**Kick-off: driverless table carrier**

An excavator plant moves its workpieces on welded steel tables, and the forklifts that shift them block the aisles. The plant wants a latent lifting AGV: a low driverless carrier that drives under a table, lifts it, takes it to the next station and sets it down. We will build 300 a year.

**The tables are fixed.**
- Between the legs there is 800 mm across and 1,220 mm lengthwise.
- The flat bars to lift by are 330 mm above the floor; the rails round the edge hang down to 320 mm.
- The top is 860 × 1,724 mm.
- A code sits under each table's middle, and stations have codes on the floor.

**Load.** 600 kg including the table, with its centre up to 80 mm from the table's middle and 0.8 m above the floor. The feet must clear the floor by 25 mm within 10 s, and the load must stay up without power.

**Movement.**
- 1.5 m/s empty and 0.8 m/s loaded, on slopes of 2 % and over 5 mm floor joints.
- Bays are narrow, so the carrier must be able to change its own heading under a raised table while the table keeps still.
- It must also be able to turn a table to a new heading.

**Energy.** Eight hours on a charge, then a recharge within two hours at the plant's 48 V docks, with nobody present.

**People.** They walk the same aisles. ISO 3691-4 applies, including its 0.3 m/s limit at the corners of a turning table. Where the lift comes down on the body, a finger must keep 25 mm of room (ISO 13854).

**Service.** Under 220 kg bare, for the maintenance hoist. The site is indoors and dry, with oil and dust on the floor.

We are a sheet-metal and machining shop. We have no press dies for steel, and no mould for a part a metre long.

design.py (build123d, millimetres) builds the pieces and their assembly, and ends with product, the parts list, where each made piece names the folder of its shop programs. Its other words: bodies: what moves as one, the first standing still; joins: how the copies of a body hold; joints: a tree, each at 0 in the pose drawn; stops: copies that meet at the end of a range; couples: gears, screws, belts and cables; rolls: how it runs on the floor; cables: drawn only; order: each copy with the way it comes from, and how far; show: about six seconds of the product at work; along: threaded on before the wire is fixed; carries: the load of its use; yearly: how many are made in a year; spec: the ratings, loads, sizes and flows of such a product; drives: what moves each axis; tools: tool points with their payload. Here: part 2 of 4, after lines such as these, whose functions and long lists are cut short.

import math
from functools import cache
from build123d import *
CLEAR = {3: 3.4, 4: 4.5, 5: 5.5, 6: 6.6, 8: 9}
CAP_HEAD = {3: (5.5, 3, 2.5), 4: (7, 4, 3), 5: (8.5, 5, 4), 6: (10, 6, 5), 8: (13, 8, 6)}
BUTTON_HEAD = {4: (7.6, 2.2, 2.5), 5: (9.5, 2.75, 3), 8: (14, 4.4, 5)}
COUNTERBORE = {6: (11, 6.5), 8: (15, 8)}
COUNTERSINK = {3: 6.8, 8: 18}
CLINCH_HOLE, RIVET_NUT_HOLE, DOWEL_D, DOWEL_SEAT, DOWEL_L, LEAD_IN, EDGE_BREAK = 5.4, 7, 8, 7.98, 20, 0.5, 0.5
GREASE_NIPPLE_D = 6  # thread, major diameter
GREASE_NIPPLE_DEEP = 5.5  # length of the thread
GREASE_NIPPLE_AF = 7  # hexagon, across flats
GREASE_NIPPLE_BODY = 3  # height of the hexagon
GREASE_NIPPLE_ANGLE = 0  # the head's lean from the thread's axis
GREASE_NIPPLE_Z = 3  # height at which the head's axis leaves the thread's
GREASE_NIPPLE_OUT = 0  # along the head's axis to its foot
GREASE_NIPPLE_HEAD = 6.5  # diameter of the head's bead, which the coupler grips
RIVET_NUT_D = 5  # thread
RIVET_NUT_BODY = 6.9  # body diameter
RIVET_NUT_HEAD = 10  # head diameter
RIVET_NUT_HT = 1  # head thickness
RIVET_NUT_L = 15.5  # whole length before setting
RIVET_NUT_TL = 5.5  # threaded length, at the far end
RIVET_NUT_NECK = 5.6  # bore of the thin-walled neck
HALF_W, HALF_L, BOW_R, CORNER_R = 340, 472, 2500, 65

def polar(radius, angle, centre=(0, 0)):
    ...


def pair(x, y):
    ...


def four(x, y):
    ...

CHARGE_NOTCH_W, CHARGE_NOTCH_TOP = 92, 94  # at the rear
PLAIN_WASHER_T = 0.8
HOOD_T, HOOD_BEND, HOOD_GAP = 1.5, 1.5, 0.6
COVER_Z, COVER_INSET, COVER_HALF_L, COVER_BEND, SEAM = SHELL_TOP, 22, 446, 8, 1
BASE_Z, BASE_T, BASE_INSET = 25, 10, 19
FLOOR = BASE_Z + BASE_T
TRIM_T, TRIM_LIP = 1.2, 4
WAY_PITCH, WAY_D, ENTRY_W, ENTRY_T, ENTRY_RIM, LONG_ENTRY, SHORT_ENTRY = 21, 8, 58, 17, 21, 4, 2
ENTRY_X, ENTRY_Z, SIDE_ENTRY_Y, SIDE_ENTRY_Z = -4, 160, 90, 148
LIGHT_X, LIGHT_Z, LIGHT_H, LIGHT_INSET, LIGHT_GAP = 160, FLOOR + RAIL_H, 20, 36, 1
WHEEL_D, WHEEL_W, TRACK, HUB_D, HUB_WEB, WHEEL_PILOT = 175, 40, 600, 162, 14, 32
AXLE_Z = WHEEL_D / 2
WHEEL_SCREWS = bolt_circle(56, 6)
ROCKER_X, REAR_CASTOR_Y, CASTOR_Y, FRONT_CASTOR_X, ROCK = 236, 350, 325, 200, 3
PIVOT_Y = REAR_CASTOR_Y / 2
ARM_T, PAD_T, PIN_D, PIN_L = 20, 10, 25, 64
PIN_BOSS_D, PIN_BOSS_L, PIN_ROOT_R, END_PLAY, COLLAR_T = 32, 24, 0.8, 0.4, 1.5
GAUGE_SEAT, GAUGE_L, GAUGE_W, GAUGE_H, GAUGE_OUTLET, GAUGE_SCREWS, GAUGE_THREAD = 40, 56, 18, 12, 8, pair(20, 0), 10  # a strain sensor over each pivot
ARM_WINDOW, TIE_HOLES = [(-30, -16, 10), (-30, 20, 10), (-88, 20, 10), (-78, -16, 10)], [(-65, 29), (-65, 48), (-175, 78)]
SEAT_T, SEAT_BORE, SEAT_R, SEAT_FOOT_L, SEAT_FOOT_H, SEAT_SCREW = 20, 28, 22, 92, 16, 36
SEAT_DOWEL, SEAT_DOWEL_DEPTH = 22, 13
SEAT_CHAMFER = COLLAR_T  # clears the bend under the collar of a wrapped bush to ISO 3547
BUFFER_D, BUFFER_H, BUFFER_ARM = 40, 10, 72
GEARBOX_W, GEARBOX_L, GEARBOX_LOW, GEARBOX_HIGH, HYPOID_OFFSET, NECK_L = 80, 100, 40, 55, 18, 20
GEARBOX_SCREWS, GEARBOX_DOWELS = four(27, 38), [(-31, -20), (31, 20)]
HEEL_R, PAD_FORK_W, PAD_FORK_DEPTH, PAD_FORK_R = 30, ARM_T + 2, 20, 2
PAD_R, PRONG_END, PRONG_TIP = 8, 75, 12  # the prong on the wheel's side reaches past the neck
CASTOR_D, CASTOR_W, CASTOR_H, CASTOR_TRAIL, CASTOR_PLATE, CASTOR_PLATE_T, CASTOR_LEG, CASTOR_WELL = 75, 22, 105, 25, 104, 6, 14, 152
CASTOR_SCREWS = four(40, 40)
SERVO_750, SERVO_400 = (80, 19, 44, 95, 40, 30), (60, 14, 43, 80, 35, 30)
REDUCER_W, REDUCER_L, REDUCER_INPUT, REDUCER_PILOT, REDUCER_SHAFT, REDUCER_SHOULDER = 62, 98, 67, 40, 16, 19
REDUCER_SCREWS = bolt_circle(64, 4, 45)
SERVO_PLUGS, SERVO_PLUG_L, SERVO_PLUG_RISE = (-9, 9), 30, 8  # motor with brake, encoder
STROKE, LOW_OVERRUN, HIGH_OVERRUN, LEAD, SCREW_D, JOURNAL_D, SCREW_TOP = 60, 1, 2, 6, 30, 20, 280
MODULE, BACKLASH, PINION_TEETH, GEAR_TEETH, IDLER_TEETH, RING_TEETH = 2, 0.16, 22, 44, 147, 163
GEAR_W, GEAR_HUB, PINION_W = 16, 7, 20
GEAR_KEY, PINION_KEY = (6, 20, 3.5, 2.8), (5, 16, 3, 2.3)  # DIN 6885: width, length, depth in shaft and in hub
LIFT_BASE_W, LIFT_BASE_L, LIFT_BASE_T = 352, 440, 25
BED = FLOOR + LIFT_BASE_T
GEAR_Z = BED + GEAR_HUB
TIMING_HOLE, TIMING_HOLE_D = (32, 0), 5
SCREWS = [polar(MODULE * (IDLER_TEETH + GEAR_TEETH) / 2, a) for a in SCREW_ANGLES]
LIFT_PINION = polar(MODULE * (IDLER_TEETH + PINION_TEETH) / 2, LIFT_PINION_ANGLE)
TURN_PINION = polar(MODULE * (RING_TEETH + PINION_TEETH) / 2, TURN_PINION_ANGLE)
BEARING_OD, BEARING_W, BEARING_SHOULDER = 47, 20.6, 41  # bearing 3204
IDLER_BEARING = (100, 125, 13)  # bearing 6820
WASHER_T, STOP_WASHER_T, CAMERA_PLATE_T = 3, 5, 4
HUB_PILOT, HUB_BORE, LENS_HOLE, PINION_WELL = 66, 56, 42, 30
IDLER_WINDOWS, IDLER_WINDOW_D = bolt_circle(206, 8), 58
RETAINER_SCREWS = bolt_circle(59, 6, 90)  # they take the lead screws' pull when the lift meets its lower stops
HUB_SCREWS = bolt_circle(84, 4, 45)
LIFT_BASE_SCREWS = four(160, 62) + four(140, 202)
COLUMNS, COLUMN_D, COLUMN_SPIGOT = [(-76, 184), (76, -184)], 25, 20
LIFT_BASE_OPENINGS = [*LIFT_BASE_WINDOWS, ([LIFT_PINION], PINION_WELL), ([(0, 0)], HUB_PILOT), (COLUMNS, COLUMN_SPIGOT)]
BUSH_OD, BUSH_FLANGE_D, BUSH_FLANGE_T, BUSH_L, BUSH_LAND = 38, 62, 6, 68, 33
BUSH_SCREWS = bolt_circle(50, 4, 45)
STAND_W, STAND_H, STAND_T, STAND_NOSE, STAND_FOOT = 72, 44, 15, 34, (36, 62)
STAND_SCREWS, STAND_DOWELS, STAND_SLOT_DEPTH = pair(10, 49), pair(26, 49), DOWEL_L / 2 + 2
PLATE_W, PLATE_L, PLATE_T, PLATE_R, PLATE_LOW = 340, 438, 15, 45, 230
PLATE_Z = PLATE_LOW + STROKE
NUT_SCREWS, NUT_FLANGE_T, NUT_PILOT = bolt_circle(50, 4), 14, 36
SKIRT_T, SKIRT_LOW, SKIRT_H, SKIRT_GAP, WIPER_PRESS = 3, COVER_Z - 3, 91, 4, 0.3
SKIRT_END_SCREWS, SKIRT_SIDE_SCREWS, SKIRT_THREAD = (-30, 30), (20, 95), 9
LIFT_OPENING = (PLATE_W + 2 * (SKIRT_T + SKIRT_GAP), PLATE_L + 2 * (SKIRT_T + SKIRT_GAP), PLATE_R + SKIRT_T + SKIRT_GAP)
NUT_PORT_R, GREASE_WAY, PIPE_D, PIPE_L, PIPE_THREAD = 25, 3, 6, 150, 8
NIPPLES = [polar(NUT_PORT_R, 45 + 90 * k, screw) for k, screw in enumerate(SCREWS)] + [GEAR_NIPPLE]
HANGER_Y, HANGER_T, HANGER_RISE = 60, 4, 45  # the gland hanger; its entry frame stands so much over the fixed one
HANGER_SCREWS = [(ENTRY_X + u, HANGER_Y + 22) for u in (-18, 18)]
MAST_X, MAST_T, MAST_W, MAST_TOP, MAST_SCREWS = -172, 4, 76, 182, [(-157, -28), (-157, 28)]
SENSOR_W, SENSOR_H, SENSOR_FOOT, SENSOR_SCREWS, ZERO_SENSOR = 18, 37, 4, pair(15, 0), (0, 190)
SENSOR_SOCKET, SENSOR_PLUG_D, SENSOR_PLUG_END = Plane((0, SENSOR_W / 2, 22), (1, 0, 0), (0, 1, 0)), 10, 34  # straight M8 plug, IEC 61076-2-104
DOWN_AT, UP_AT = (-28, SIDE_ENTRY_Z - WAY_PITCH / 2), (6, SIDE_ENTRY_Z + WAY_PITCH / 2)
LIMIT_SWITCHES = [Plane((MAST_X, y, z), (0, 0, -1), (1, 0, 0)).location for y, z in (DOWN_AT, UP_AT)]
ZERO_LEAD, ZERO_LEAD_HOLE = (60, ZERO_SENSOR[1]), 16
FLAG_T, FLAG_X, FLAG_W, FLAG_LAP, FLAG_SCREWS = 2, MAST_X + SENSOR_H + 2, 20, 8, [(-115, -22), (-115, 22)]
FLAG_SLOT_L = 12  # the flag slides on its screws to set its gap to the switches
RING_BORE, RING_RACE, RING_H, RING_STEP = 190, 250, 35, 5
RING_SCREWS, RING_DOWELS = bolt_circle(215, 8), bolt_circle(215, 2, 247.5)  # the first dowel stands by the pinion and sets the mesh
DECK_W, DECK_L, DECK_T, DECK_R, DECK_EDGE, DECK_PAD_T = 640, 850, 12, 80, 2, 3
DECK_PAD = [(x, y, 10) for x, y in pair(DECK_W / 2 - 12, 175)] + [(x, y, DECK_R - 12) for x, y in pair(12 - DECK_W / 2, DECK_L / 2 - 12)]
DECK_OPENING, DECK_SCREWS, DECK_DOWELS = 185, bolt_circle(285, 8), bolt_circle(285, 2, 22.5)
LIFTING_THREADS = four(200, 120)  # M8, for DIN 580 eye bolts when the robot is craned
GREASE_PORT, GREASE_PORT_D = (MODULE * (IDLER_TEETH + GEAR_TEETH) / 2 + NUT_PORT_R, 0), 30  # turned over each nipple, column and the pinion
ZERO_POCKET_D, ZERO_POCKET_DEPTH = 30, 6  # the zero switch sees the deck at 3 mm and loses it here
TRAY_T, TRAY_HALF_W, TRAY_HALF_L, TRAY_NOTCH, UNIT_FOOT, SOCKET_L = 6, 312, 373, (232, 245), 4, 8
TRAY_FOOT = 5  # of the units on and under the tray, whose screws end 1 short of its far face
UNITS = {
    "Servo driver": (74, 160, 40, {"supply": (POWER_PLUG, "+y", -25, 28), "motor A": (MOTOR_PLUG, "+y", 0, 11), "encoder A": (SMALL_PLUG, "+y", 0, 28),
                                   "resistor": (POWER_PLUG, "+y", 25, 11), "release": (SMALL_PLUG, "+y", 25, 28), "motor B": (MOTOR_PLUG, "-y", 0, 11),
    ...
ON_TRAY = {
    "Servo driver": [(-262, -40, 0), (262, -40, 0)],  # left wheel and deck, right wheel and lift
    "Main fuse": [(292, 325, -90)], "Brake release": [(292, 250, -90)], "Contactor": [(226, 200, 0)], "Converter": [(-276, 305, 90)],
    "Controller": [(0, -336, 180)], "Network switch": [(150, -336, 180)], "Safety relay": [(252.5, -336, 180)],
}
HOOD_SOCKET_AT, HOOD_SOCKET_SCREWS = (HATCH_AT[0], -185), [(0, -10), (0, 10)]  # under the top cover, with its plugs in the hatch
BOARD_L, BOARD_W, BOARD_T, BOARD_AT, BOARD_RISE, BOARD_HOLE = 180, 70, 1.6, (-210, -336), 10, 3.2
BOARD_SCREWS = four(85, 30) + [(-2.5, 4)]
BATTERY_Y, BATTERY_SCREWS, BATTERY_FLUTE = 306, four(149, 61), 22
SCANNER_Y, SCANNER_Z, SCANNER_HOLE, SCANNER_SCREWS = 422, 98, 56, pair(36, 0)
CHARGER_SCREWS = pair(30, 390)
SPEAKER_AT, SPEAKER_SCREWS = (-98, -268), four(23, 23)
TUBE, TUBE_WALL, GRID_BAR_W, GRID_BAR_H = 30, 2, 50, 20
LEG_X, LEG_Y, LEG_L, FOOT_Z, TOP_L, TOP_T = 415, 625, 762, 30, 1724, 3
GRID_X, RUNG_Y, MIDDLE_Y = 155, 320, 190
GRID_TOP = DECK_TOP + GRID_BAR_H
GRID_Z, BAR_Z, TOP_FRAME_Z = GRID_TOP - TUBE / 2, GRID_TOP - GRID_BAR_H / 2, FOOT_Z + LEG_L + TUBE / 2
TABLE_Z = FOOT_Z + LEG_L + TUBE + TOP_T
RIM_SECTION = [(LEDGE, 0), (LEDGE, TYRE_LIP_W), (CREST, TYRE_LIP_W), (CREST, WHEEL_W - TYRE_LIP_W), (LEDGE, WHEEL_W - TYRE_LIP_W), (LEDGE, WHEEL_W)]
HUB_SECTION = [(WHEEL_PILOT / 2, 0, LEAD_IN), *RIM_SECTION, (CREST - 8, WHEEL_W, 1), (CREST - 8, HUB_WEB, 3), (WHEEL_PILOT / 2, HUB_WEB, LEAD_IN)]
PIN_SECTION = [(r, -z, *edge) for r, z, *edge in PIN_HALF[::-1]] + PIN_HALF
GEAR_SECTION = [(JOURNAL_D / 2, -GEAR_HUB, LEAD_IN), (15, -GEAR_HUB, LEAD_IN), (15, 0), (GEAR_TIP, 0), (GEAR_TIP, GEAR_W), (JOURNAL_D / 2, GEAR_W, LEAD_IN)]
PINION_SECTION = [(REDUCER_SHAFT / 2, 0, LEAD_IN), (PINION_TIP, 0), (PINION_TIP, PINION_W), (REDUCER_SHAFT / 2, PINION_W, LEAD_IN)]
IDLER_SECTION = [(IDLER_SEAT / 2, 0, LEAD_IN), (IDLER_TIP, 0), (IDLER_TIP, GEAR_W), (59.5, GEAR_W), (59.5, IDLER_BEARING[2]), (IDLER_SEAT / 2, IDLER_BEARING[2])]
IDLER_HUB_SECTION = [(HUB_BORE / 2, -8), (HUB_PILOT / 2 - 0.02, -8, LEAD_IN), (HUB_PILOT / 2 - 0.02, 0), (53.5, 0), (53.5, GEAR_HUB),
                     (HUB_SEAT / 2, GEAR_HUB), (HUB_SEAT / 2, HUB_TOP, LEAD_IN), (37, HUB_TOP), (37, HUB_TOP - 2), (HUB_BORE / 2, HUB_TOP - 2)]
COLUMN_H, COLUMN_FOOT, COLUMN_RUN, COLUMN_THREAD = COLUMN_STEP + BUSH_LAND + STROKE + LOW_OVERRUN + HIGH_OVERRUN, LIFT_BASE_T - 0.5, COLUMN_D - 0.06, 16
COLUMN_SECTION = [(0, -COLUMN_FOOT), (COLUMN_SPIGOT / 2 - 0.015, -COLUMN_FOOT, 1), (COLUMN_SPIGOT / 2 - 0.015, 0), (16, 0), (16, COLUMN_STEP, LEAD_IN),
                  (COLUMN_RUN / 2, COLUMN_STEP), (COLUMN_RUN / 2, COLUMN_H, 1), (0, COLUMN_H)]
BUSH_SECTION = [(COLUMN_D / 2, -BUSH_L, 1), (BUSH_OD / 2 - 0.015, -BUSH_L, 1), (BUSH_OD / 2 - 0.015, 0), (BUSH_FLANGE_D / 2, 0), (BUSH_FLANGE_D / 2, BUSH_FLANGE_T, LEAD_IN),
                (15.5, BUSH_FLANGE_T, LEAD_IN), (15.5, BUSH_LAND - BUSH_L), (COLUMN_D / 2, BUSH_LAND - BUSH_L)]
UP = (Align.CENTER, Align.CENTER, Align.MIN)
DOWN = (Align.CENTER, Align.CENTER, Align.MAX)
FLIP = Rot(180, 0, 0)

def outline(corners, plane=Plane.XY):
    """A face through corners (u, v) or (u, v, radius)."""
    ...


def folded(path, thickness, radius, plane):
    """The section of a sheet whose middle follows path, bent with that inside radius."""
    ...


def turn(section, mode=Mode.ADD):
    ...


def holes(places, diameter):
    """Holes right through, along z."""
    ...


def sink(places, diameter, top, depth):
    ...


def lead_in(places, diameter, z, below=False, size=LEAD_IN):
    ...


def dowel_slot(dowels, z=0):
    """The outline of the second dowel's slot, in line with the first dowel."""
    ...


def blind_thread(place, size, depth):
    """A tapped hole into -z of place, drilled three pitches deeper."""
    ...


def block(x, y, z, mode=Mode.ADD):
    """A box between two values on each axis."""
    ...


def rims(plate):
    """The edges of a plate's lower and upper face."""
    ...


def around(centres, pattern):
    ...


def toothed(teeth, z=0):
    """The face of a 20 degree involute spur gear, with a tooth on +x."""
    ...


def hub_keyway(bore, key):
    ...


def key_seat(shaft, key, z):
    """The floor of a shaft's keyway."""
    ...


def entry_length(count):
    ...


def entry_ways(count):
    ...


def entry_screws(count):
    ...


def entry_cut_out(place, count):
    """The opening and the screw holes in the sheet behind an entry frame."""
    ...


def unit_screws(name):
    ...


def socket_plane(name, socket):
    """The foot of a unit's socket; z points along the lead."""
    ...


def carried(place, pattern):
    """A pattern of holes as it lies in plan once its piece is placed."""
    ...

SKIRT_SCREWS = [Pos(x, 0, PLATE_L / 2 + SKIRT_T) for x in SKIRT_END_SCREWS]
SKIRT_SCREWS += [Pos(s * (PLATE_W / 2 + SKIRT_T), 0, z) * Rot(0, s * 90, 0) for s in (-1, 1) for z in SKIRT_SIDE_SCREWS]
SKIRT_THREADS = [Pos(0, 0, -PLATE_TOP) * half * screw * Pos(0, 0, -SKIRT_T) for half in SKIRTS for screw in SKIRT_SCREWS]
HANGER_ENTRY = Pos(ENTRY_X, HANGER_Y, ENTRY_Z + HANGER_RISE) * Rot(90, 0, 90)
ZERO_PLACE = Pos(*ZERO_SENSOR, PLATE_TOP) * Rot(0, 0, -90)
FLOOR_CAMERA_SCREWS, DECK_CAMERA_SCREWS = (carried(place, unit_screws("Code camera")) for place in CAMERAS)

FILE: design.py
# ---------------------------------------------------------------- Running gear

CASTOR_SEAT = CASTOR_H + PAD_T - AXLE_Z
BELLY, BELLY_END = (AXLE_Z - FLOOR - BUFFER_H) / math.cos(math.radians(ROCK)), BUFFER_ARM + BUFFER_D / 2
BELLY_LINE = [(u, abs(u) * math.tan(math.radians(ROCK)) - BELLY) for u in (-BELLY_END, 0, BELLY_END)]
GAUGE_LAND = [(u, v, 10) for u, v in pair(-GAUGE_L / 2 - 6, GAUGE_SEAT)]
GAUGE = Pos(0, GAUGE_SEAT) * Rot(-90, 0, 0)


def castor_limb(reach):
    """The corners of an arm from its belly out to a castor at that reach."""
    return [(BELLY_END + 12, CASTOR_SEAT, 15), (reach + 40, CASTOR_SEAT), (reach + 40, CASTOR_SEAT + 14, 5), (BELLY_END, CASTOR_SEAT + 34, 40)]


def pivoted_arm(corners):
    extrude(outline(BELLY_LINE + corners), ARM_T / 2, both=True)
    for s in (1, -1):
        extrude(outline([(s * u, v, r) for u, v, r in ARM_WINDOW]), ARM_T, both=True, mode=Mode.SUBTRACT)
    holes([(0, 0)], PIN_BOSS_D)
    lead_in([(0, 0)], PIN_BOSS_D, ARM_T / 2)
    for place in GAUGE_SCREWS:
        blind_thread(GAUGE * Pos(*place), 5, GAUGE_THREAD)


def make_rocker_arm():
    seat, heel, nose = GEARBOX_HIGH + PAD_T, GEARBOX_L / 2 + 6 - PIVOT_Y, -PIVOT_Y - 40
    with BuildPart() as arm:
        pivoted_arm(castor_limb(REAR_CASTOR_Y - PIVOT_Y) + GAUGE_LAND + [(heel + 15, seat + 28, 25), (-PIVOT_Y, seat + 24, 30), (nose, seat + 14, 5), (nose, seat), (heel, seat, HEEL_R)])
        holes(TIE_HOLES, CLEAR[5])
    return arm.part


def make_castor_beam():
    limb = castor_limb(FRONT_CASTOR_X)
    with BuildPart() as beam:
        pivoted_arm(limb + GAUGE_LAND + [(-c[0], *c[1:]) for c in limb[::-1]])
    return beam.part


def pad(width, length, *patterns):
    with BuildPart() as plate:
        with BuildSketch():
            RectangleRounded(width, length, PAD_R)
        extrude(amount=PAD_T)
        for places, diameter in patterns:
            holes(places, diameter)
    return plate.part


def make_gearbox_pad():
    """It is turned over for the left rocker, so it has the dowels' holes for both hands."""
    x, y, fork = GEARBOX_W / 2, GEARBOX_L / 2, PAD_FORK_W / 2
    root = y - PAD_FORK_DEPTH
    with BuildPart() as plate:
        extrude(outline([(-x, y, PAD_R), (-x, -y, PAD_R), (x, -y, PAD_R), (x, y, PAD_R), (fork + PRONG_TIP, PRONG_END, PAD_FORK_R),
                         (fork, PRONG_END), (fork, root, PAD_FORK_R), (-fork, root, PAD_FORK_R), (-fork, y)]), PAD_T)
        holes(GEARBOX_SCREWS, CLEAR[8])
        holes(four(*GEARBOX_DOWELS[1]), DOWEL_SEAT)
    return plate.part


def make_castor_pad():
    return pad(CASTOR_PLATE, CASTOR_PLATE, (CASTOR_SCREWS, 8))


def make_pivot_seat():
    sole = FLOOR - AXLE_Z
    side = [(SEAT_FOOT_L / 2, sole), (SEAT_FOOT_L / 2, sole + SEAT_FOOT_H, 2), (SEAT_R, sole + SEAT_FOOT_H, 7), (SEAT_R, SEAT_R, 16)]
    with BuildPart() as seat:
        extrude(outline(side + [(-c[0], *c[1:]) for c in side[::-1]]), SEAT_T)
        holes([(0, 0)], SEAT_BORE)
        lead_in([(0, 0)], SEAT_BORE, 0, below=True, size=SEAT_CHAMFER)
        holes([Pos(x, 0, SEAT_T / 2) * Rot(90, 0, 0) for x in (-SEAT_SCREW, SEAT_SCREW)], CLEAR[8])
        with Locations(*[Pos(x, sole, SEAT_T / 2) * Rot(90, 0, 0) for x in (-SEAT_DOWEL, SEAT_DOWEL)]):
            Cylinder(DOWEL_D / 2, SEAT_DOWEL_DEPTH, align=DOWN, mode=Mode.SUBTRACT)
    return seat.part


def revolved(section):
    with BuildPart() as piece:
        turn(section)
    return piece.part


def make_pivot_pin():
    with BuildPart() as pin:
        turn(PIN_SECTION)
        shoulders = pin.faces().filter_by(Plane.XY).sort_by(Axis.Z)[1:3]
        fillet([edge for face in shoulders for edge in face.inner_wires()[0].edges()], PIN_ROOT_R)
    return pin.part


def make_pivot_bush():
    tight = (SEAT_BORE + 0.05) / 2
    return revolved([(PIN_D / 2, -COLLAR_T, 1), (17.5, -COLLAR_T), (17.5, 0), (tight, 0), (tight, 15, LEAD_IN), (PIN_D / 2, 15)])


def make_strain_sensor():
    """It stands on two feet and reads the arm's bending, which is in step with the wheels' load."""
    with BuildPart() as sensor:
        Box(GAUGE_L, GAUGE_W, GAUGE_H, align=UP)
        fillet(sensor.edges().filter_by(Axis.Z), 3)
        Box(24, GAUGE_W, 1, align=UP, mode=Mode.SUBTRACT)
        with Locations((0, 0, GAUGE_H)):  # lead's outlet
            Cylinder(3.5, GAUGE_OUTLET, align=UP)
        holes(GAUGE_SCREWS, CLEAR[5])
    return sensor.part


def make_buffer():
    return revolved([(0, -BASE_T), (4, -BASE_T, LEAD_IN), (4, 0), (BUFFER_D / 2, 0), (BUFFER_D / 2, BUFFER_H), (0, BUFFER_H)])


def make_wheel_hub():
    with BuildPart() as hub:
        turn(HUB_SECTION)
        holes(WHEEL_SCREWS, CLEAR[8])
    return hub.part


def make_tyre():
    shoulder = WHEEL_D / 2 - 0.5  # a slight crown, which is the mould's draft
    return revolved([(shoulder, 0, 2), (WHEEL_D / 2, WHEEL_W / 2), (shoulder, WHEEL_W, 2), *RIM_SECTION[::-1]])


def make_castor_plate():
    with BuildPart() as plate:
        with BuildSketch():
            RectangleRounded(CASTOR_PLATE, CASTOR_PLATE, 8)
        extrude(amount=-CASTOR_PLATE_T)
        turn([(0, 0), (34, 0), (34, -12), (26, -12), (26, -16), (30, -16), (30, -20), (0, -20)])  # swivel race
        holes(CASTOR_SCREWS, CLEAR[8])
    return plate.part


def make_castor_fork():
    axle, half = CASTOR_D / 2 - CASTOR_H, CASTOR_LEG / 2 + CASTOR_W + 0.4
    with BuildPart() as fork:
        turn([(0, -20.1), (30.1, -20.1), (30.1, -15.9), (26.1, -15.9), (26.1, -12.05), (36, -12.05), (36, -27, 2), (0, -27)])
        extrude(outline([(-26, -26), (32, -26), (CASTOR_TRAIL + 15, axle - 14, 12), (CASTOR_TRAIL - 12, axle - 14, 12)], Plane.YZ), CASTOR_LEG / 2, both=True)
        with Locations(Pos(0, CASTOR_TRAIL, axle) * Rot(0, 90, 0)):
            Cylinder(7.5, 2 * half)
            with Locations((0, 0, half + 1), (0, 0, -half - 1)):
                Cylinder(11, 2)
    return fork.part


def make_castor_wheel():
    r, w = CASTOR_D / 2, CASTOR_W / 2
    side = [(7.55, w), (16, w), (18, w - 3), (27, w - 3), (29, w), (r, w, 2)]
    return revolved(side + [(c[0], -c[1], *c[2:]) for c in side[::-1]])


# ---------------------------------------------------------------- Gearmotors

def make_wheel_gearbox():
    """The axle runs along x; the output can stand on either side."""
    with BuildPart() as case:
        block((-GEARBOX_W / 2, GEARBOX_W / 2), (-GEARBOX_L / 2, GEARBOX_L / 2), (-GEARBOX_LOW, GEARBOX_HIGH))
        chamfer(case.edges().filter_by(Axis.X).group_by(Axis.Z)[0], 10)
        with BuildSketch(Plane.XZ.offset(GEARBOX_L / 2)):
            with Locations((0, HYPOID_OFFSET)):
                RectangleRounded(SERVO_750[0] - 2, SERVO_750[0] - 2, 10)
        extrude(amount=NECK_L)
        with Locations(Rot(0, 90, 0)):
            Cylinder(22.55, GEARBOX_W, mode=Mode.SUBTRACT)
            Cylinder(36, 40.2, mode=Mode.SUBTRACT)
            with Locations((0, 0, GEARBOX_W / 2), (0, 0, -GEARBOX_W / 2)):
                Cylinder(36.2, 22, mode=Mode.SUBTRACT)
        with Locations(Pos(0, 0, HYPOID_OFFSET) * Rot(90, 0, 0)):
            Cylinder(SERVO_750[1] / 2 + 0.1, GEARBOX_L, align=UP, mode=Mode.SUBTRACT)
        sink(GEARBOX_SCREWS, 8, GEARBOX_HIGH, 18)
        sink(GEARBOX_DOWELS, DOWEL_D, GEARBOX_HIGH, DOWEL_L / 2 + 1)
    return case.part


def make_wheel_flange():
    """The gearbox's output: pilot, flange, shaft and crown wheel."""
    pilot = WHEEL_PILOT / 2 - 0.02
    with BuildPart() as output:
        turn([(0, 10), (pilot, 10, 1), (pilot, 0), (36, 0), (36, -14), (22.5, -14), (22.5, -54), (35, -54), (35, -64), (22.5, -64), (22.5, -73), (0, -73)])
        sink(WHEEL_SCREWS, 8, 0, 14)
    return output.part


def make_reducer():
    """A right-angle planetary gearbox: the output points to +z, the motor stands toward +y."""
    with BuildPart() as case:
        with BuildSketch():
            RectangleRounded(REDUCER_W, REDUCER_W, 5)
        extrude(amount=-REDUCER_L)
        with BuildSketch(Plane.XZ):
            with Locations((0, -REDUCER_INPUT)):
                RectangleRounded(SERVO_400[0] - 2, SERVO_400[0] - 2, 8)
        extrude(amount=-REDUCER_W / 2 - NECK_L)
        turn([(0, 0), (REDUCER_PILOT / 2 - 0.02, 0), (REDUCER_PILOT / 2 - 0.02, 4, LEAD_IN), (0, 4)])
        turn([(0, 4), (11.05, 4), (11.05, -12), (22, -12), (22, -50), (19, -50), (19, -82), (0, -82)], Mode.SUBTRACT)
        with Locations(Pos(0, 0, -REDUCER_INPUT) * Rot(-90, 0, 0)):
            Cylinder(SERVO_400[1] / 2 + 0.1, REDUCER_W, align=UP, mode=Mode.SUBTRACT)
        sink(REDUCER_SCREWS, 6, 0, 14)
    return case.part


def make_reducer_shaft():
    r, tip = REDUCER_SHAFT / 2 - 0.01, REDUCER_SHOULDER + PINION_W - 0.5
    with BuildPart() as shaft:
        turn([(0, tip), (r, tip, LEAD_IN), (r, REDUCER_SHOULDER), (11, REDUCER_SHOULDER), (11, -12.1), (21.5, -12.1), (21.5, -49.9), (18, -49.9), (18, -59), (0, -59)])
        with BuildSketch(key_seat(REDUCER_SHAFT, PINION_KEY, REDUCER_SHOULDER + PINION_W / 2)):
            SlotOverall(PINION_KEY[1], PINION_KEY[0])
        extrude(amount=5, mode=Mode.SUBTRACT)
        sink([(0, 0)], 5, tip, 12)
    return shaft.part


def servo_stator(servo):
    flange, shaft, _, length, _, _ = servo
    with BuildPart() as stator:
        with BuildSketch():
            RectangleRounded(flange, flange, 6)
        extrude(amount=length)
        with Locations(*[(x, y, 10) for x, y in four(flange / 2, flange / 2)]):  # flutes over the flange's screws
            Cylinder(flange / 6, length, align=UP, mode=Mode.SUBTRACT)
        holes([(0, 0)], shaft + 0.1)
        sink([(0, 0)], flange / 2 + 1, length - 12, length - 24)
    return stator.part


def servo_rotor(servo):
    flange, shaft, reach, length, brake, _ = servo
    r, tail = shaft / 2, length + brake + 8
    return revolved([(0, -reach), (r, -reach, 1), (r, 12.1), (flange / 4, 12.1), (flange / 4, length - 12.1), (r, length - 12.1), (r, tail), (0, tail)])


def servo_brake(servo):
    flange, shaft, _, start, length, _ = servo
    with BuildPart() as brake:
        with BuildSketch(Plane.XY.offset(start)) as section:
            Rectangle(flange, flange)
            chamfer(section.vertices(), flange / 6)
        extrude(amount=length)
        holes([(0, 0)], shaft + 0.4)
    return brake.part


def servo_encoder(servo, angled):
    """The end cap, with the sockets and plugs for power and brake and for the encoder."""
    flange, shaft, _, stator, brake, length = servo
    start = stator + brake
    with BuildPart() as cap:
        with BuildSketch(Plane.XY.offset(start)):
            RectangleRounded(flange - 2, flange - 2, flange / 5)
        extrude(amount=length)
        chamfer(cap.edges().group_by(Axis.Z)[-1], 3)
        sink([(0, 0)], shaft + 1, start + 10, 10)
        if angled:
            block((-17, 17), (flange / 2 - 2, flange / 2 + 2 * SERVO_PLUG_RISE), (start, start + 18))
        with Locations(*[(x, flange / 2 + SERVO_PLUG_RISE, start - SERVO_PLUG_L) if angled else (x, 0, start + length) for x in SERVO_PLUGS]):
            Cylinder(6.5, SERVO_PLUG_L, align=UP)
    return cap.part


def make_wheel_motor():
    return servo_stator(SERVO_750)


def make_wheel_rotor():
    return servo_rotor(SERVO_750)


def make_wheel_brake():
    return servo_brake(SERVO_750)


def make_wheel_encoder():
    return servo_encoder(SERVO_750, angled=True)


def make_servo_motor():
    return servo_stator(SERVO_400)


def make_servo_rotor():
    return servo_rotor(SERVO_400)


def make_servo_brake():
    return servo_brake(SERVO_400)


def make_servo_encoder():
    return servo_encoder(SERVO_400, angled=False)


# ---------------------------------------------------------------- Lift

def make_lift_base():
    with BuildPart() as base:
        with BuildSketch():
            RectangleRounded(LIFT_BASE_W, LIFT_BASE_L, 25)
        extrude(amount=-LIFT_BASE_T)
        for places, diameter in LIFT_BASE_OPENINGS:
            holes(places, diameter)
        holes(SCREWS, BEARING_SHOULDER)
        chamfer(rims(base), EDGE_BREAK)
        sink(SCREWS, BEARING_OD, 0, BEARING_W)
        lead_in(SCREWS, BEARING_OD, 0)
        holes(LIFT_BASE_SCREWS, CLEAR[8])
        sink(LIFT_BASE_SCREWS, COUNTERBORE[8][0], 0, COUNTERBORE[8][1])
        holes(around(SCREWS, RETAINER_SCREWS), 4)
        holes(MAST_SCREWS, 5)
        holes(HUB_SCREWS, 6)
        holes(around([LIFT_PINION], STAND_SCREWS), 8)
        holes(around([LIFT_PINION], STAND_DOWELS), DOWEL_SEAT)
    return base.part


def bearing_ring(bore, outside, width, outer):
    """One ring of a ball bearing; the balls are drawn as a ridge on the inner ring"""
    race, gap = (bore + outside) / 4, (outside - bore) / 12
    track = [(race + gap, width * 0.75), (race + 1.5 * gap, width / 2), (race + gap, width * 0.25)]
    if outer:
        return revolved([(outside / 2, 0, LEAD_IN), (outside / 2, width, LEAD_IN), (race + gap, width), *track, (race + gap, 0)])
    return revolved([(bore / 2, 0, LEAD_IN), (bore / 2, width, LEAD_IN), (race - gap, width), (race - gap, width * 0.75),
                     *[(r - 0.04, z) for r, z in track], (race - gap, width * 0.25), (race - gap, 0)])


def make_screw_bearing_outer():
    return bearing_ring(JOURNAL_D, BEARING_OD, BEARING_W, outer=True)


def make_screw_bearing_inner():
    return bearing_ring(JOURNAL_D, BEARING_OD, BEARING_W, outer=False)


def make_idler_bearing_outer():
    return bearing_ring(*IDLER_BEARING, outer=True)


def make_idler_bearing_inner():
    return bearing_ring(*IDLER_BEARING, outer=False)


def flat_ring(outside, bore, *patterns, thickness=WASHER_T):
    with BuildPart() as ring:
        Cylinder(outside / 2, thickness, align=UP)
        holes([(0, 0)], bore)
        for places, diameter in patterns:
            holes(places, diameter)
    return ring.part


def make_bearing_retainer():
    return flat_ring(72, BEARING_SHOULDER, (RETAINER_SCREWS, CLEAR[4]))


def make_camera_plate():
    """It carries the floor camera and keeps the idler's bearing on its hub."""
    return flat_ring(107, LENS_HOLE, (HUB_SCREWS, CLEAR[6]), (FLOOR_CAMERA_SCREWS, 4), thickness=CAMERA_PLATE_T)


def make_column_washer():
    return flat_ring(30, CLEAR[8], thickness=STOP_WASHER_T)


def make_pinion_washer():
    return flat_ring(24, CLEAR[5])


def make_lead_screw():
    """Tr30x6, with a keyed journal and an M20x1 end; z = 0 is the underside of the gear's teeth. The thread is drawn plain"""
    r, top, end = JOURNAL_D / 2, SCREW_TOP - GEAR_Z, -GEAR_HUB - BEARING_W - 8
    with BuildPart() as screw:
        turn([(0, end), (r, end, 1), (r, GEAR_W), (SCREW_D / 2, GEAR_W), (SCREW_D / 2, top, 2), (0, top)])
        with BuildSketch(key_seat(JOURNAL_D, GEAR_KEY, (GEAR_W - GEAR_HUB) / 2)):
            SlotOverall(GEAR_KEY[1], GEAR_KEY[0])
        extrude(amount=5, mode=Mode.SUBTRACT)
    return screw.part


def make_lead_nut():
    bore, pilot = SCREW_D / 2 + 0.1, NUT_PILOT / 2 - 0.1
    with BuildPart() as nut:
        turn([(bore, 4, LEAD_IN), (pilot, 4, 1), (pilot, 0), (31, 0), (31, -NUT_FLANGE_T), (19, -NUT_FLANGE_T), (19, -46, 1), (bore, -46, 1)])
        holes(NUT_SCREWS, 6)
        sink([polar(NUT_PORT_R, 45)], GREASE_WAY + 1, 0, NUT_FLANGE_T / 2 + GREASE_WAY)  # grease way, from the flange's face to the thread
        with Locations(Pos(0, 0, -NUT_FLANGE_T / 2) * Rot(0, 0, 45) * Rot(0, 90, 0)):
            Cylinder(GREASE_WAY / 2, NUT_PORT_R, align=UP, mode=Mode.SUBTRACT)
    return nut.part


def make_lock_nut():
    with BuildPart() as nut:  # KM4
        turn([(JOURNAL_D / 2, 0), (13, 0), (16, -1.5), (16, -6), (JOURNAL_D / 2, -6)])
        with PolarLocations(16, 4):
            Box(4, 4, 20, mode=Mode.SUBTRACT)
    return nut.part


def parallel_key(key):
    with BuildPart() as piece:
        with BuildSketch():
            SlotOverall(key[1], key[0])
        extrude(amount=key[0])
    return piece.part


def make_gear_key():
    return parallel_key(GEAR_KEY)


def make_pinion_key():
    return parallel_key(PINION_KEY)


def cut_teeth(section, teeth):
    """A turned blank with its teeth."""
    tip = max(c[0] for c in section)
    turn([(c[0] + 1, *c[1:]) if c[0] == tip else c for c in section])
    extrude(toothed(teeth), 50, both=True, mode=Mode.INTERSECT)


def make_screw_gear():
    with BuildPart() as gear:
        cut_teeth(GEAR_SECTION, GEAR_TEETH)
        hub_keyway(JOURNAL_D, GEAR_KEY)
        holes([TIMING_HOLE], TIMING_HOLE_D)
    return gear.part

def make_pinion():
    with BuildPart() as gear:
        cut_teeth(PINION_SECTION, PINION_TEETH)
        hub_keyway(REDUCER_SHAFT, PINION_KEY)
    return gear.part


def make_idler_gear():
    with BuildPart() as gear:
        cut_teeth(IDLER_SECTION, IDLER_TEETH)
        holes(IDLER_WINDOWS, IDLER_WINDOW_D)
    return gear.part


def make_idler_hub():
    with BuildPart() as hub:
        turn(IDLER_HUB_SECTION)
        holes(HUB_SCREWS, CLEAR[6])
    return hub.part


def make_column():
    with BuildPart() as column:
        turn(COLUMN_SECTION)
        for end in (Pos(0, 0, COLUMN_H), Pos(0, 0, -COLUMN_FOOT) * FLIP):
            blind_thread(end, 8, COLUMN_THREAD)
    return column.part


def make_guide_bush():
    """Its land runs between the column's step and its washer, which are the lift's hard stops."""
    with BuildPart() as bush:
        turn(BUSH_SECTION)
        holes(BUSH_SCREWS, CLEAR[5])
    return bush.part


def make_motor_stand():
    with BuildPart() as stand:
        extrude(outline([(x, y, 6) for x, y in pair(STAND_W / 2, -STAND_NOSE) + pair(-STAND_W / 2, STAND_FOOT[1])]), -STAND_H)
        block((-STAND_W, STAND_W), (-2 * STAND_NOSE, STAND_FOOT[0]), (-STAND_H, -STAND_T), Mode.SUBTRACT)  # room for the gears
        holes([(0, 0)], REDUCER_PILOT)
        lead_in([(0, 0)], REDUCER_PILOT, 0)
        holes(REDUCER_SCREWS, CLEAR[6])
        sink(REDUCER_SCREWS, COUNTERBORE[6][0], COUNTERBORE[6][1] - STAND_T, COUNTERBORE[6][1])
        holes(STAND_SCREWS, CLEAR[8])
        holes(STAND_DOWELS[:1], DOWEL_D)
        extrude(dowel_slot(STAND_DOWELS, -STAND_H), STAND_SLOT_DEPTH, mode=Mode.SUBTRACT)
    return stand.part


def make_lift_plate():
    with BuildPart() as plate:
        with BuildSketch():
            RectangleRounded(PLATE_W, PLATE_L, PLATE_R)
        extrude(amount=-PLATE_T)
        holes(SCREWS, NUT_PILOT)
        lead_in(SCREWS, NUT_PILOT, -PLATE_T, below=True)
        holes([(0, 0)], LENS_HOLE)
        holes([ZERO_LEAD], ZERO_LEAD_HOLE)
        lead_in([ZERO_LEAD], ZERO_LEAD_HOLE, 0)
        lead_in([ZERO_LEAD], ZERO_LEAD_HOLE, -PLATE_T, below=True)
        holes(COLUMNS, BUSH_OD)
        lead_in(COLUMNS, BUSH_OD, 0)
        holes([TURN_PINION], REDUCER_PILOT)
        lead_in([TURN_PINION], REDUCER_PILOT, -PLATE_T, below=True)
        holes(around(SCREWS, NUT_SCREWS) + around([TURN_PINION], REDUCER_SCREWS), CLEAR[6])
        sink(around([TURN_PINION], REDUCER_SCREWS), COUNTERBORE[6][0], 0, COUNTERBORE[6][1])
        holes(RING_SCREWS, 8)
        holes(RING_DOWELS[:1], DOWEL_D)
        extrude(dowel_slot(RING_DOWELS), -PLATE_T, mode=Mode.SUBTRACT)
        holes(around(COLUMNS, BUSH_SCREWS), 5)
        holes(FLAG_SCREWS + HANGER_SCREWS + DECK_CAMERA_SCREWS + carried(ZERO_PLACE, SENSOR_SCREWS), 4)
        holes(NIPPLES, 6)
        for place in SKIRT_THREADS:
            blind_thread(place, 3, SKIRT_THREAD)
    return plate.part


def make_lift_skirt():
    """One half of the skirt; y is up, from the middle of the lift plate's edge."""
    x, z, top = (PLATE_W + SKIRT_T) / 2, (PLATE_L + SKIRT_T) / 2, SKIRT_LOW + SKIRT_H - PLATE_Z - PLATE_T / 2
    with BuildPart() as skirt:
        extrude(folded([(-x, SEAM / 2), *pair(x, z), (x, SEAM / 2)], SKIRT_T, PLATE_R, Plane.XZ.offset(-top)), SKIRT_H)
        with Locations(*SKIRT_SCREWS):
            CounterSinkHole(CLEAR[3] / 2, COUNTERSINK[3] / 2, 2 * SKIRT_T, counter_sink_angle=90)
    return skirt.part


def make_grease_nipple_nipple():
    lean = math.radians(GREASE_NIPPLE_ANGLE)
    along = (math.sin(lean), 0, math.cos(lean))
    with BuildPart() as nipple:
        Cylinder(GREASE_NIPPLE_D / 2, GREASE_NIPPLE_DEEP, align=(Align.CENTER, Align.CENTER, Align.MAX))
        chamfer(nipple.edges().group_by(Axis.Z)[0], 0.6)
        with BuildSketch():
            RegularPolygon(GREASE_NIPPLE_AF / 2, 6, major_radius=False, rotation=30)  # a flat faces +x
        extrude(amount=GREASE_NIPPLE_BODY)
        with BuildSketch(Plane(origin=(0, 0, GREASE_NIPPLE_Z), x_dir=(along[2], 0, -along[0]), z_dir=(0, -1, 0))):  # half the head
            f = GREASE_NIPPLE_OUT
            Polygon((0, 0), (3, 0), (3, f), (2.45, f + 1.4), (2.45, f + 2.8), (GREASE_NIPPLE_HEAD / 2, f + 3.8), (GREASE_NIPPLE_HEAD / 2, f + 4.9), (1.6, f + 7.5), (0, f + 7.5), align=None)
        revolve(axis=Axis((0, 0, GREASE_NIPPLE_Z), along))
        with Locations(Plane(origin=(0, 0, GREASE_NIPPLE_Z), x_dir=(along[2], 0, -along[0]), z_dir=along).offset(GREASE_NIPPLE_OUT + 7.5)):
            Cylinder(1, 1, mode=Mode.SUBTRACT)
            with Locations((0, 0, -0.9)):
                Sphere(0.9)  # the ball that closes it
        with Locations((0, 0, -GREASE_NIPPLE_DEEP)):
            Cylinder(1.25, GREASE_NIPPLE_DEEP + GREASE_NIPPLE_Z, align=(Align.CENTER, Align.CENTER, Align.MIN), mode=Mode.SUBTRACT)
    return nipple.part


def make_grease_pipe():
    return flat_ring(PIPE_D, GREASE_WAY, thickness=PIPE_L)


def make_sensor_mast():
    x, z = MAST_X - MAST_T / 2, BED + MAST_T / 2
    with BuildPart() as mast:
        extrude(folded([(x + 26, z), (x, z), (x, MAST_TOP)], MAST_T, MAST_T, Plane.XZ), MAST_W / 2, both=True)
        holes(MAST_SCREWS, CLEAR[5])
        holes([place * Pos(*p) for place in LIMIT_SWITCHES for p in SENSOR_SCREWS], 4)
    return mast.part


def make_gland_hanger():
    """It hangs under the lift plate and grips the leads that ride with it."""
    y, top, middle = HANGER_Y + HANGER_T / 2, PLATE_Z - HANGER_T / 2, ENTRY_Z + HANGER_RISE
    with BuildPart() as hanger:
        extrude(folded([(y + 30, top), (y, top), (y, middle - entry_length(SHORT_ENTRY) / 2)], HANGER_T, HANGER_T, Plane.YZ.offset(ENTRY_X)), ENTRY_W / 2, both=True)
        holes(HANGER_SCREWS, CLEAR[4])
        entry_cut_out(HANGER_ENTRY, SHORT_ENTRY)
    return hanger.part


def make_lift_flag():
    x, half = FLAG_X + FLAG_T / 2, FLAG_W / 2
    finger, paddle = DOWN_AT[1] - PLATE_LOW, UP_AT[1] - PLATE_Z
    start, stem = DOWN_AT[0] - half, UP_AT[0] + FLAG_W
    with BuildPart() as flag:
        extrude(folded([(x + 27, -FLAG_T / 2), (x, -FLAG_T / 2), (x, paddle - FLAG_LAP)], FLAG_T, FLAG_T, Plane.XZ.offset(-start)), start - stem - FLAG_W)
        block((x - 5, x + 5), (DOWN_AT[0] + half, stem), (paddle + FLAG_LAP, paddle + STROKE + FLAG_W), Mode.SUBTRACT)
        block((x - 5, x + 5), (start, UP_AT[0] - half), (paddle - FLAG_LAP, finger - FLAG_LAP), Mode.SUBTRACT)
        with BuildSketch(), Locations(*FLAG_SCREWS):
            SlotOverall(FLAG_SLOT_L, CLEAR[4])
        extrude(amount=-FLAG_T, mode=Mode.SUBTRACT)
    return flag.part


# ---------------------------------------------------------------- Deck

def make_slewing_inner():
    race, mid = RING_RACE / 2 - 0.25, (RING_H + RING_STEP) / 2
    with BuildPart() as ring:  # the balls are drawn as a ridge
        turn([(RING_BORE / 2, 0, 1), (race, 0), (race, mid - 8), (race + 8, mid), (race, mid + 8), (race, RING_H), (RING_BORE / 2, RING_H, 1)])
        holes(RING_SCREWS, CLEAR[8])
        sink(RING_SCREWS, COUNTERBORE[8][0], RING_H, COUNTERBORE[8][1])
        holes(RING_DOWELS, DOWEL_SEAT)
    return ring.part


def make_slewing_outer():
    race, mid, top = RING_RACE / 2 + 0.25, (RING_H + RING_STEP) / 2, RING_STEP + RING_H
    tip, rim = MODULE * (RING_TEETH + 2) / 2, RING_STEP + PINION_W - 2
    with BuildPart() as ring:
        cut_teeth([(race, RING_STEP), (tip, RING_STEP), (tip, rim), (155, rim), (155, top, 1), (race, top), (race, mid + 7.6), (race + 7.6, mid), (race, mid - 7.6)], RING_TEETH)
        sink(DECK_SCREWS, 8, top, 18)
        sink(DECK_DOWELS, DOWEL_SEAT, top, DOWEL_L / 2 + 1)
    return ring.part


def make_deck():
    with BuildPart() as deck:
        with BuildSketch():
            RectangleRounded(DECK_W, DECK_L, DECK_R)
        extrude(amount=-DECK_T)
        holes([(0, 0)], DECK_OPENING)
        holes([GREASE_PORT], GREASE_PORT_D)
        holes(LIFTING_THREADS, 8)
        holes(DECK_DOWELS[:1], DOWEL_D)
        extrude(dowel_slot(DECK_DOWELS), -DECK_T, mode=Mode.SUBTRACT)
        upper_rim = deck.faces().sort_by(Axis.Z)[-1].outer_wire().edges()
        chamfer(rims(deck) - upper_rim, EDGE_BREAK)
        chamfer(deck.faces().sort_by(Axis.Z)[-1].outer_wire().edges(), DECK_EDGE)
        with Locations(*DECK_SCREWS):
            CounterSinkHole(CLEAR[8] / 2, COUNTERSINK[8] / 2, counter_sink_angle=90)
        sink([ZERO_SENSOR], ZERO_POCKET_D, ZERO_POCKET_DEPTH - DECK_T, ZERO_POCKET_DEPTH)
        lead_in([ZERO_SENSOR], ZERO_POCKET_D, -DECK_T, below=True)
    return deck.part


def make_deck_plug():
    r = GREASE_PORT_D / 2
    return revolved([(0, -DECK_T), (r + 0.2, -DECK_T, 1), (r + 0.2, 0), (r + 3, 0), (r + 3, 1.5, 1), (0, 1.5)])


def make_deck_pad():
    with BuildPart() as mat:
        extrude(outline(DECK_PAD), DECK_PAD_T)
    return mat.part


# ---------------------------------------------------------------- Electrics

def keyed_sockets(name):
    """A unit's sockets, each with its key in another place. The plugs are drawn as part of them"""
    sockets = UNITS[name][3]
    for k, (socket, ((width, height, length), *_)) in enumerate(sockets.items(), 1):
        with Locations(socket_plane(name, socket)):
            Box(width, height, SOCKET_L, align=UP)
            Box(width - 2, height - 2, length, align=UP)
            with Locations(((width - 2) * (k / (len(sockets) + 1) - 0.5), height / 2)):
                Box(2, 2, SOCKET_L, align=UP)


def cased_unit(name, fins=0, lens=0, rod=0, knobs=(), caps=(), lock=False, mouth=None):
    """A bought unit in its case, with two feet and its sockets; knobs, fuse caps, lock and mouth are on its +y face."""
    length, width, height, _ = UNITS[name]
    panel = Plane((0, width / 2, height / 2), (-1, 0, 0), (0, 1, 0))
    with BuildPart() as case:
        Box(length, width, height, align=UP)
        chamfer(case.edges().group_by(Axis.Z)[-1], 1.5)
        with Locations(*unit_screws(name)):
            Box(12, 12, TRAY_FOOT if name in (*ON_TRAY, "Charge socket") else UNIT_FOOT, align=UP)
        holes(unit_screws(name), CLEAR[4])
        if fins:
            with Locations((0, 0, height)), GridLocations(0, (width - 8) / fins, 1, fins):
                Box(length, 4, 10, mode=Mode.SUBTRACT)
        if lens:
            turn([(0, 0), (LENS_HOLE / 2 - 1, 0), (LENS_HOLE / 2 - 1, -lens, 1), (9, -lens), (7, 3 - lens), (0, 3 - lens)])
        if rod:
            turn([(0, height), (6, height), (6, height + 25), (4.5, height + rod, 2), (0, height + rod)])
        for place in knobs:
            with Locations(panel * Pos(*place)):
                Cylinder(14, 2, align=UP)
                Box(26, 7, 12, align=UP)
        for place in caps:
            with Locations(panel * Pos(*place)):
                Box(22, 8, 10, align=UP)
        with Locations(panel):
            if lock:
                Cylinder(14, 3, align=UP)
                Cylinder(8, 9, align=UP)
                Box(2, 8, 18, mode=Mode.SUBTRACT)
            if mouth:
                Box(mouth[0] + 4, mouth[1] + 4, 10, align=UP)
                Box(*mouth, 20, mode=Mode.SUBTRACT)
        keyed_sockets(name)
    return case.part


def make_servo_driver():
    return cased_unit("Servo driver", fins=16)


def make_main_fuse():
    return cased_unit("Main fuse", knobs=[(-14, 0)], caps=[(17, v) for v in (-11, 0, 11)])


def make_brake_release():
    return cased_unit("Brake release", lock=True)


def make_charge_socket():
    return cased_unit("Charge socket", mouth=(33, 13))


def make_charge_relay():
    return cased_unit("Charge relay")


def make_brake_resistor():
    return cased_unit("Brake resistor")


def make_antenna():
    return cased_unit("Antenna", rod=95)


def make_hood_socket():
    with BuildPart() as coupler:
        Box(*UNITS["Hood socket"][:3], align=UP)
        sink(HOOD_SOCKET_SCREWS, 4, 8, 8)
        keyed_sockets("Hood socket")
    return coupler.part


def make_contactor():
    return cased_unit("Contactor")


def make_power_terminal():
    return cased_unit("Power terminal")


def make_converter():
    return cased_unit("Converter", fins=7)


def make_controller():
    return cased_unit("Controller", fins=9)


def make_network_switch():
    return cased_unit("Network switch")


def make_safety_relay():
    return cased_unit("Safety relay")


def make_code_camera():
    return cased_unit("Code camera", lens=18)


def make_io_board():
    with BuildPart() as board:
        Box(BOARD_L, BOARD_W, BOARD_T, align=UP)
        holes(BOARD_SCREWS, BOARD_HOLE)
    return board.part


def make_battery():
    length, width, height, _ = UNITS["Battery"]
    with BuildPart() as pack:
        Box(length, width, height, align=UP)
        fillet(pack.edges().filter_by(Axis.Z), 6)
        with Locations(*[(x, y, UNIT_FOOT) for x, y in BATTERY_SCREWS]):  # flutes over the screws
            Box(BATTERY_FLUTE, BATTERY_FLUTE, height, align=UP, mode=Mode.SUBTRACT)
        holes(BATTERY_SCREWS, CLEAR[6])
        with Locations((-80, 0, height), (80, 0, height)):  # grips
            Box(30, 90, 30, mode=Mode.SUBTRACT)
        keyed_sockets("Battery")
    return pack.part


def make_charging_contacts():
    half = CHARGE_NOTCH_W / 2 - 2
    with BuildPart() as port:
        block((-half, half), (400, 440), (FLOOR, CHARGE_NOTCH_TOP - 3))
        block((-half, half), (440, HALF_L - 7), (LIGHT_Z + 3, CHARGE_NOTCH_TOP - 3))
        block((-half, half), (382, 400), (FLOOR, FLOOR + UNIT_FOOT))
        with Locations(*[(x, HALF_L - 7, 76) for x in (-22, 22)]):  # the two contact plates lie sunk
            Box(32, 6, 20, mode=Mode.SUBTRACT)
        with Locations((0, HALF_L - 7, 76)):  # pilot contact
            Box(6, 6, 12, mode=Mode.SUBTRACT)
        holes(CHARGER_SCREWS, CLEAR[5])
        block((-20, 10), (382, 400), (62, 78))  # socket with its angled plug
        block((-20, 0), (388, 400), (80, 90))  # the pilot's socket and plug
    return port.part


def make_scanner():
    length, width, height, _ = UNITS["Scanner"]
    with BuildPart() as scanner:
        with BuildSketch():
            RectangleRounded(length, width, 6)
        extrude(amount=height)
        Box(84, 24, SENSOR_FOOT, align=UP)
        holes(SCANNER_SCREWS, CLEAR[4])
        turn([(0, height), (26, height), (26, 80), (24, 80), (19, 104, 2), (0, 104)])  # optical head
        keyed_sockets("Scanner")
    return scanner.part


def make_proximity_switch():
    with BuildPart() as switch:
        Box(SENSOR_W, SENSOR_W, SENSOR_H, align=UP)
        Box(40, SENSOR_W, SENSOR_FOOT, align=UP)
        holes(SENSOR_SCREWS, CLEAR[4])
        with Locations(SENSOR_SOCKET):
            Cylinder(4, SOCKET_L, align=UP)
            with Locations((0, 0, SENSOR_PLUG_END)):
                Cylinder(SENSOR_PLUG_D / 2, SENSOR_PLUG_END - 2, align=DOWN)
    return switch.part


def make_speaker():
    with BuildPart() as speaker:
        with BuildSketch():
            RectangleRounded(56, 56, 5)
        extrude(amount=UNIT_FOOT)
        turn([(0, 0), (25, 0), (25, 6), (18, 18), (18, 30, 1), (0, 30)])
        turn([(0, 0), (23, 0), (8, 10), (0, 8)], Mode.SUBTRACT)
        holes(SPEAKER_SCREWS, CLEAR[4])
        block((15, 26), (-5, 5), (18, 26))  # socket
    return speaker.part


def make_stop_body():
    with BuildPart() as body:
        turn([(0, -28), (7.9, -28, 1), (7.9, -10), (8, -10), (8, 0), (20, 0), (20, 1), (10, 1), (10, 5, 1), (6.7, 5), (6.7, 0), (0, 0)])
        with Locations((0, 0, -28)), GridLocations(7, 7, 2, 2):  # terminals
            Box(2.8, 0.5, 4, align=DOWN)
    return body.part


def make_stop_head():
    with BuildPart() as head:
        turn([(0, 3), (6.7, 3), (6.7, 9), (15, 9, 1), (15, 20), (0, 20)])
        fillet(head.edges().group_by(Axis.Z)[-1], 7)
    return head.part


def make_push_button():
    return revolved([(0, -26), (7, -26), (7, -15), (8, -15), (8, 0), (9, 0), (9, 2, 0.8), (6.2, 2), (6.2, 1.5), (6, 1.5), (6, 2.3), (0, 2.3)])


def make_button_nut():
    with BuildPart() as nut:
        with BuildSketch():
            RegularPolygon(9.5, 6, major_radius=False)
            Circle(8, mode=Mode.SUBTRACT)
        extrude(amount=-4)
    return nut.part


def make_entry_frame(count):
    """Each insert is chosen for its lead, or blind; all are drawn with one bore"""
    with BuildPart() as frame:
        with BuildSketch():
            RectangleRounded(entry_length(count), ENTRY_W, 5)
        extrude(amount=ENTRY_T)
        with Locations(*[(u, v, ENTRY_T) for u, v in entry_ways(count)]):
            Box(WAY_PITCH - 4, WAY_PITCH - 4, 2, mode=Mode.SUBTRACT)
        holes(entry_ways(count), WAY_D)
        holes(entry_screws(count), 5)
    return frame.part


def make_edge_trim(width, length, radius, sheet=TRAY_T, lip=TRIM_T):
    """A rubber channel round an opening; lip is how far it stands into it."""
    def ring(z, height, reach, inward):
        with BuildSketch(Plane.XY.offset(z), mode=Mode.PRIVATE) as band:
            for grow, mode in ((reach, Mode.ADD), (-inward, Mode.SUBTRACT)):
                RectangleRounded(width + 2 * grow, length + 2 * grow, radius + grow, mode=mode)
        extrude(band.sketch, height)

    with BuildPart() as trim:
        ring(-TRIM_T, TRIM_T, TRIM_LIP, TRIM_T)
        ring(0, sheet, 0, lip)
        ring(sheet, TRIM_T, TRIM_LIP, TRIM_T)
    return trim.part


def make_wiper():
    return make_edge_trim(*LIFT_OPENING, HOOD_T, SKIRT_GAP + WIPER_PRESS)


# ---------------------------------------------------------------- Fasteners

def headed_screw(size, length, head, top, key):
    with BuildPart() as screw:
        turn([(0, -length), (size / 2, -length, 0.12 * size), *head, (0, top)])
        with BuildSketch(Plane.XY.offset(top)):
            RegularPolygon(key / 2, 6, major_radius=False)
        extrude(amount=-0.6 * key, mode=Mode.SUBTRACT)
    return screw.part


@cache
def make_cap_screw(size, length):
    d, h, key = CAP_HEAD[size]
    return headed_screw(size, length, [(size / 2, 0), (d / 2, 0), (d / 2, h, 0.1 * size)], h, key)


@cache
def make_button_screw(size, length):
    d, h, key = BUTTON_HEAD[size]
    return headed_screw(size, length, [(size / 2, 0), (d / 2, 0), (d / 2, 0.15 * h), (0.45 * d, 0.4 * h), (0.35 * d, 0.75 * h), (0.22 * d, h)], h, key)


def make_deck_screw():
    return headed_screw(8, 25, [(4, -4.96), (8.96, 0)], 0, 5)


def make_skirt_screw():
    return headed_screw(3, 10, [(1.5, -1.86), (3.36, 0)], 0, 2)


def make_rivet_nut_nut():
    with BuildPart() as nut:
        Cylinder(RIVET_NUT_HEAD / 2, RIVET_NUT_HT, align=(Align.CENTER, Align.CENTER, Align.MIN))
        Cylinder(RIVET_NUT_BODY / 2, RIVET_NUT_L - RIVET_NUT_HT, align=(Align.CENTER, Align.CENTER, Align.MAX))
        chamfer(nut.faces().sort_by(Axis.Z)[0].edges(), 0.4)
        with Locations((0, 0, (RIVET_NUT_HT - RIVET_NUT_L) / 2 - 0.3)):
            with PolarLocations(RIVET_NUT_BODY / 2, 24):  # straight knurl
                Box(0.3, 0.06 * RIVET_NUT_BODY, RIVET_NUT_L - RIVET_NUT_HT - 0.6, mode=Mode.SUBTRACT)
        Cylinder(RIVET_NUT_D / 2, 3 * RIVET_NUT_L, mode=Mode.SUBTRACT)
        with Locations((0, 0, RIVET_NUT_HT - RIVET_NUT_L + RIVET_NUT_TL)):  # the neck that folds
            Cylinder(RIVET_NUT_NECK / 2, RIVET_NUT_L, align=(Align.CENTER, Align.CENTER, Align.MIN), mode=Mode.SUBTRACT)
    return nut.part


def make_shell_nut():
    with BuildPart() as nut:
        with BuildSketch():
            RegularPolygon(3.5, 6, major_radius=False)
        extrude(amount=3.2)
        turn([(2, 0), (4.1, 0, 0.55), (4.1, 3.2, 0.55), (2, 3.2)], Mode.INTERSECT)
        turn([(2, 3.2), (3.3, 3.2), (2.8, 5), (2, 5)])  # nylon insert
    return nut.part


def make_plain_washer():
    return flat_ring(9, 4.3, thickness=PLAIN_WASHER_T)


def make_dowel():
    return revolved([(0, 0), (DOWEL_D / 2, 0, 0.8), (DOWEL_D / 2, DOWEL_L, 0.8), (0, DOWEL_L)])


def make_clinch_nut():
    return revolved([(2, -0.9), (CLINCH_HOLE / 2, -0.9), (CLINCH_HOLE / 2, 0), (3.95, 0), (3.95, 2), (2, 2)])


def make_standoff(size, length, stud, flats):
    with BuildPart() as standoff:
        with BuildSketch():
            RegularPolygon(flats / 2, 6, major_radius=False)
        extrude(amount=length)
        Cylinder(size / 2, stud, align=DOWN)
        sink([(0, 0)], size, length, 2 * size)
    return standoff.part


# ---------------------------------------------------------------- Table

def tubes(width, height, length, plane, places, z):
    """Rectangular tubes along the plane's normal."""
    with BuildSketch(plane, mode=Mode.PRIVATE) as section:
        Rectangle(width, height)
        Rectangle(width - 2 * TUBE_WALL, height - 2 * TUBE_WALL, mode=Mode.SUBTRACT)
    extrude([Pos(x, y, z) * section.sketch.face() for x, y in places], length / 2, both=True)


def make_table():
    long, short, rung = 2 * LEG_Y - TUBE, 2 * LEG_X - TUBE, LEG_X - GRID_X - (TUBE + GRID_BAR_W) / 2
    with BuildPart() as table:
        tubes(TUBE, TUBE, LEG_L, Plane.XY, four(LEG_X, LEG_Y), FOOT_Z + LEG_L / 2)
        tubes(TUBE, TUBE, long, Plane.XZ, pair(LEG_X, 0), GRID_Z)  # the grid that the deck bears on
        tubes(TUBE, TUBE, short, Plane.YZ, [(0, -LEG_Y), (0, LEG_Y)], GRID_Z)
        tubes(GRID_BAR_W, GRID_BAR_H, long, Plane.XZ, pair(GRID_X, 0), BAR_Z)
        tubes(GRID_BAR_W, GRID_BAR_H, rung, Plane.YZ, [p for y in (-RUNG_Y, 0, RUNG_Y) for p in pair(GRID_X + (GRID_BAR_W + rung) / 2, y)], BAR_Z)
        tubes(GRID_BAR_W, GRID_BAR_H, 2 * GRID_X - GRID_BAR_W, Plane.YZ, [(0, -MIDDLE_Y), (0, MIDDLE_Y)], BAR_Z)
        block((-GRID_X, GRID_X), (-MIDDLE_Y, MIDDLE_Y), (GRID_TOP - TUBE_WALL, GRID_TOP))  # its underside bears the table's code
        tubes(TUBE, TUBE, TOP_L - 2 * TUBE, Plane.XZ, pair(LEG_X, 0), TOP_FRAME_Z)
        tubes(TUBE, TUBE, short + 2 * TUBE, Plane.YZ, [(0, s * (TOP_L - TUBE) / 2) for s in (-1, 1)], TOP_FRAME_Z)
        with Locations(*[(x, y, TOP_FRAME_Z) for x, y in four(LEG_X + (TUBE - TUBE_WALL) / 2, (TOP_L - TUBE) / 2)]):  # end caps
            Box(TUBE_WALL, TUBE, TUBE)
        with Locations(*[(x, y, FOOT_Z) for x, y in four(LEG_X, LEG_Y)]):  # foot caps
            Box(TUBE, TUBE, 8, align=UP)
        fillet(table.edges().group_by(Axis.Z)[0], 5)
        with Locations((0, 0, TABLE_Z)):
            Box(2 * LEG_X + TUBE, TOP_L, TOP_T, align=DOWN)
    return table.part
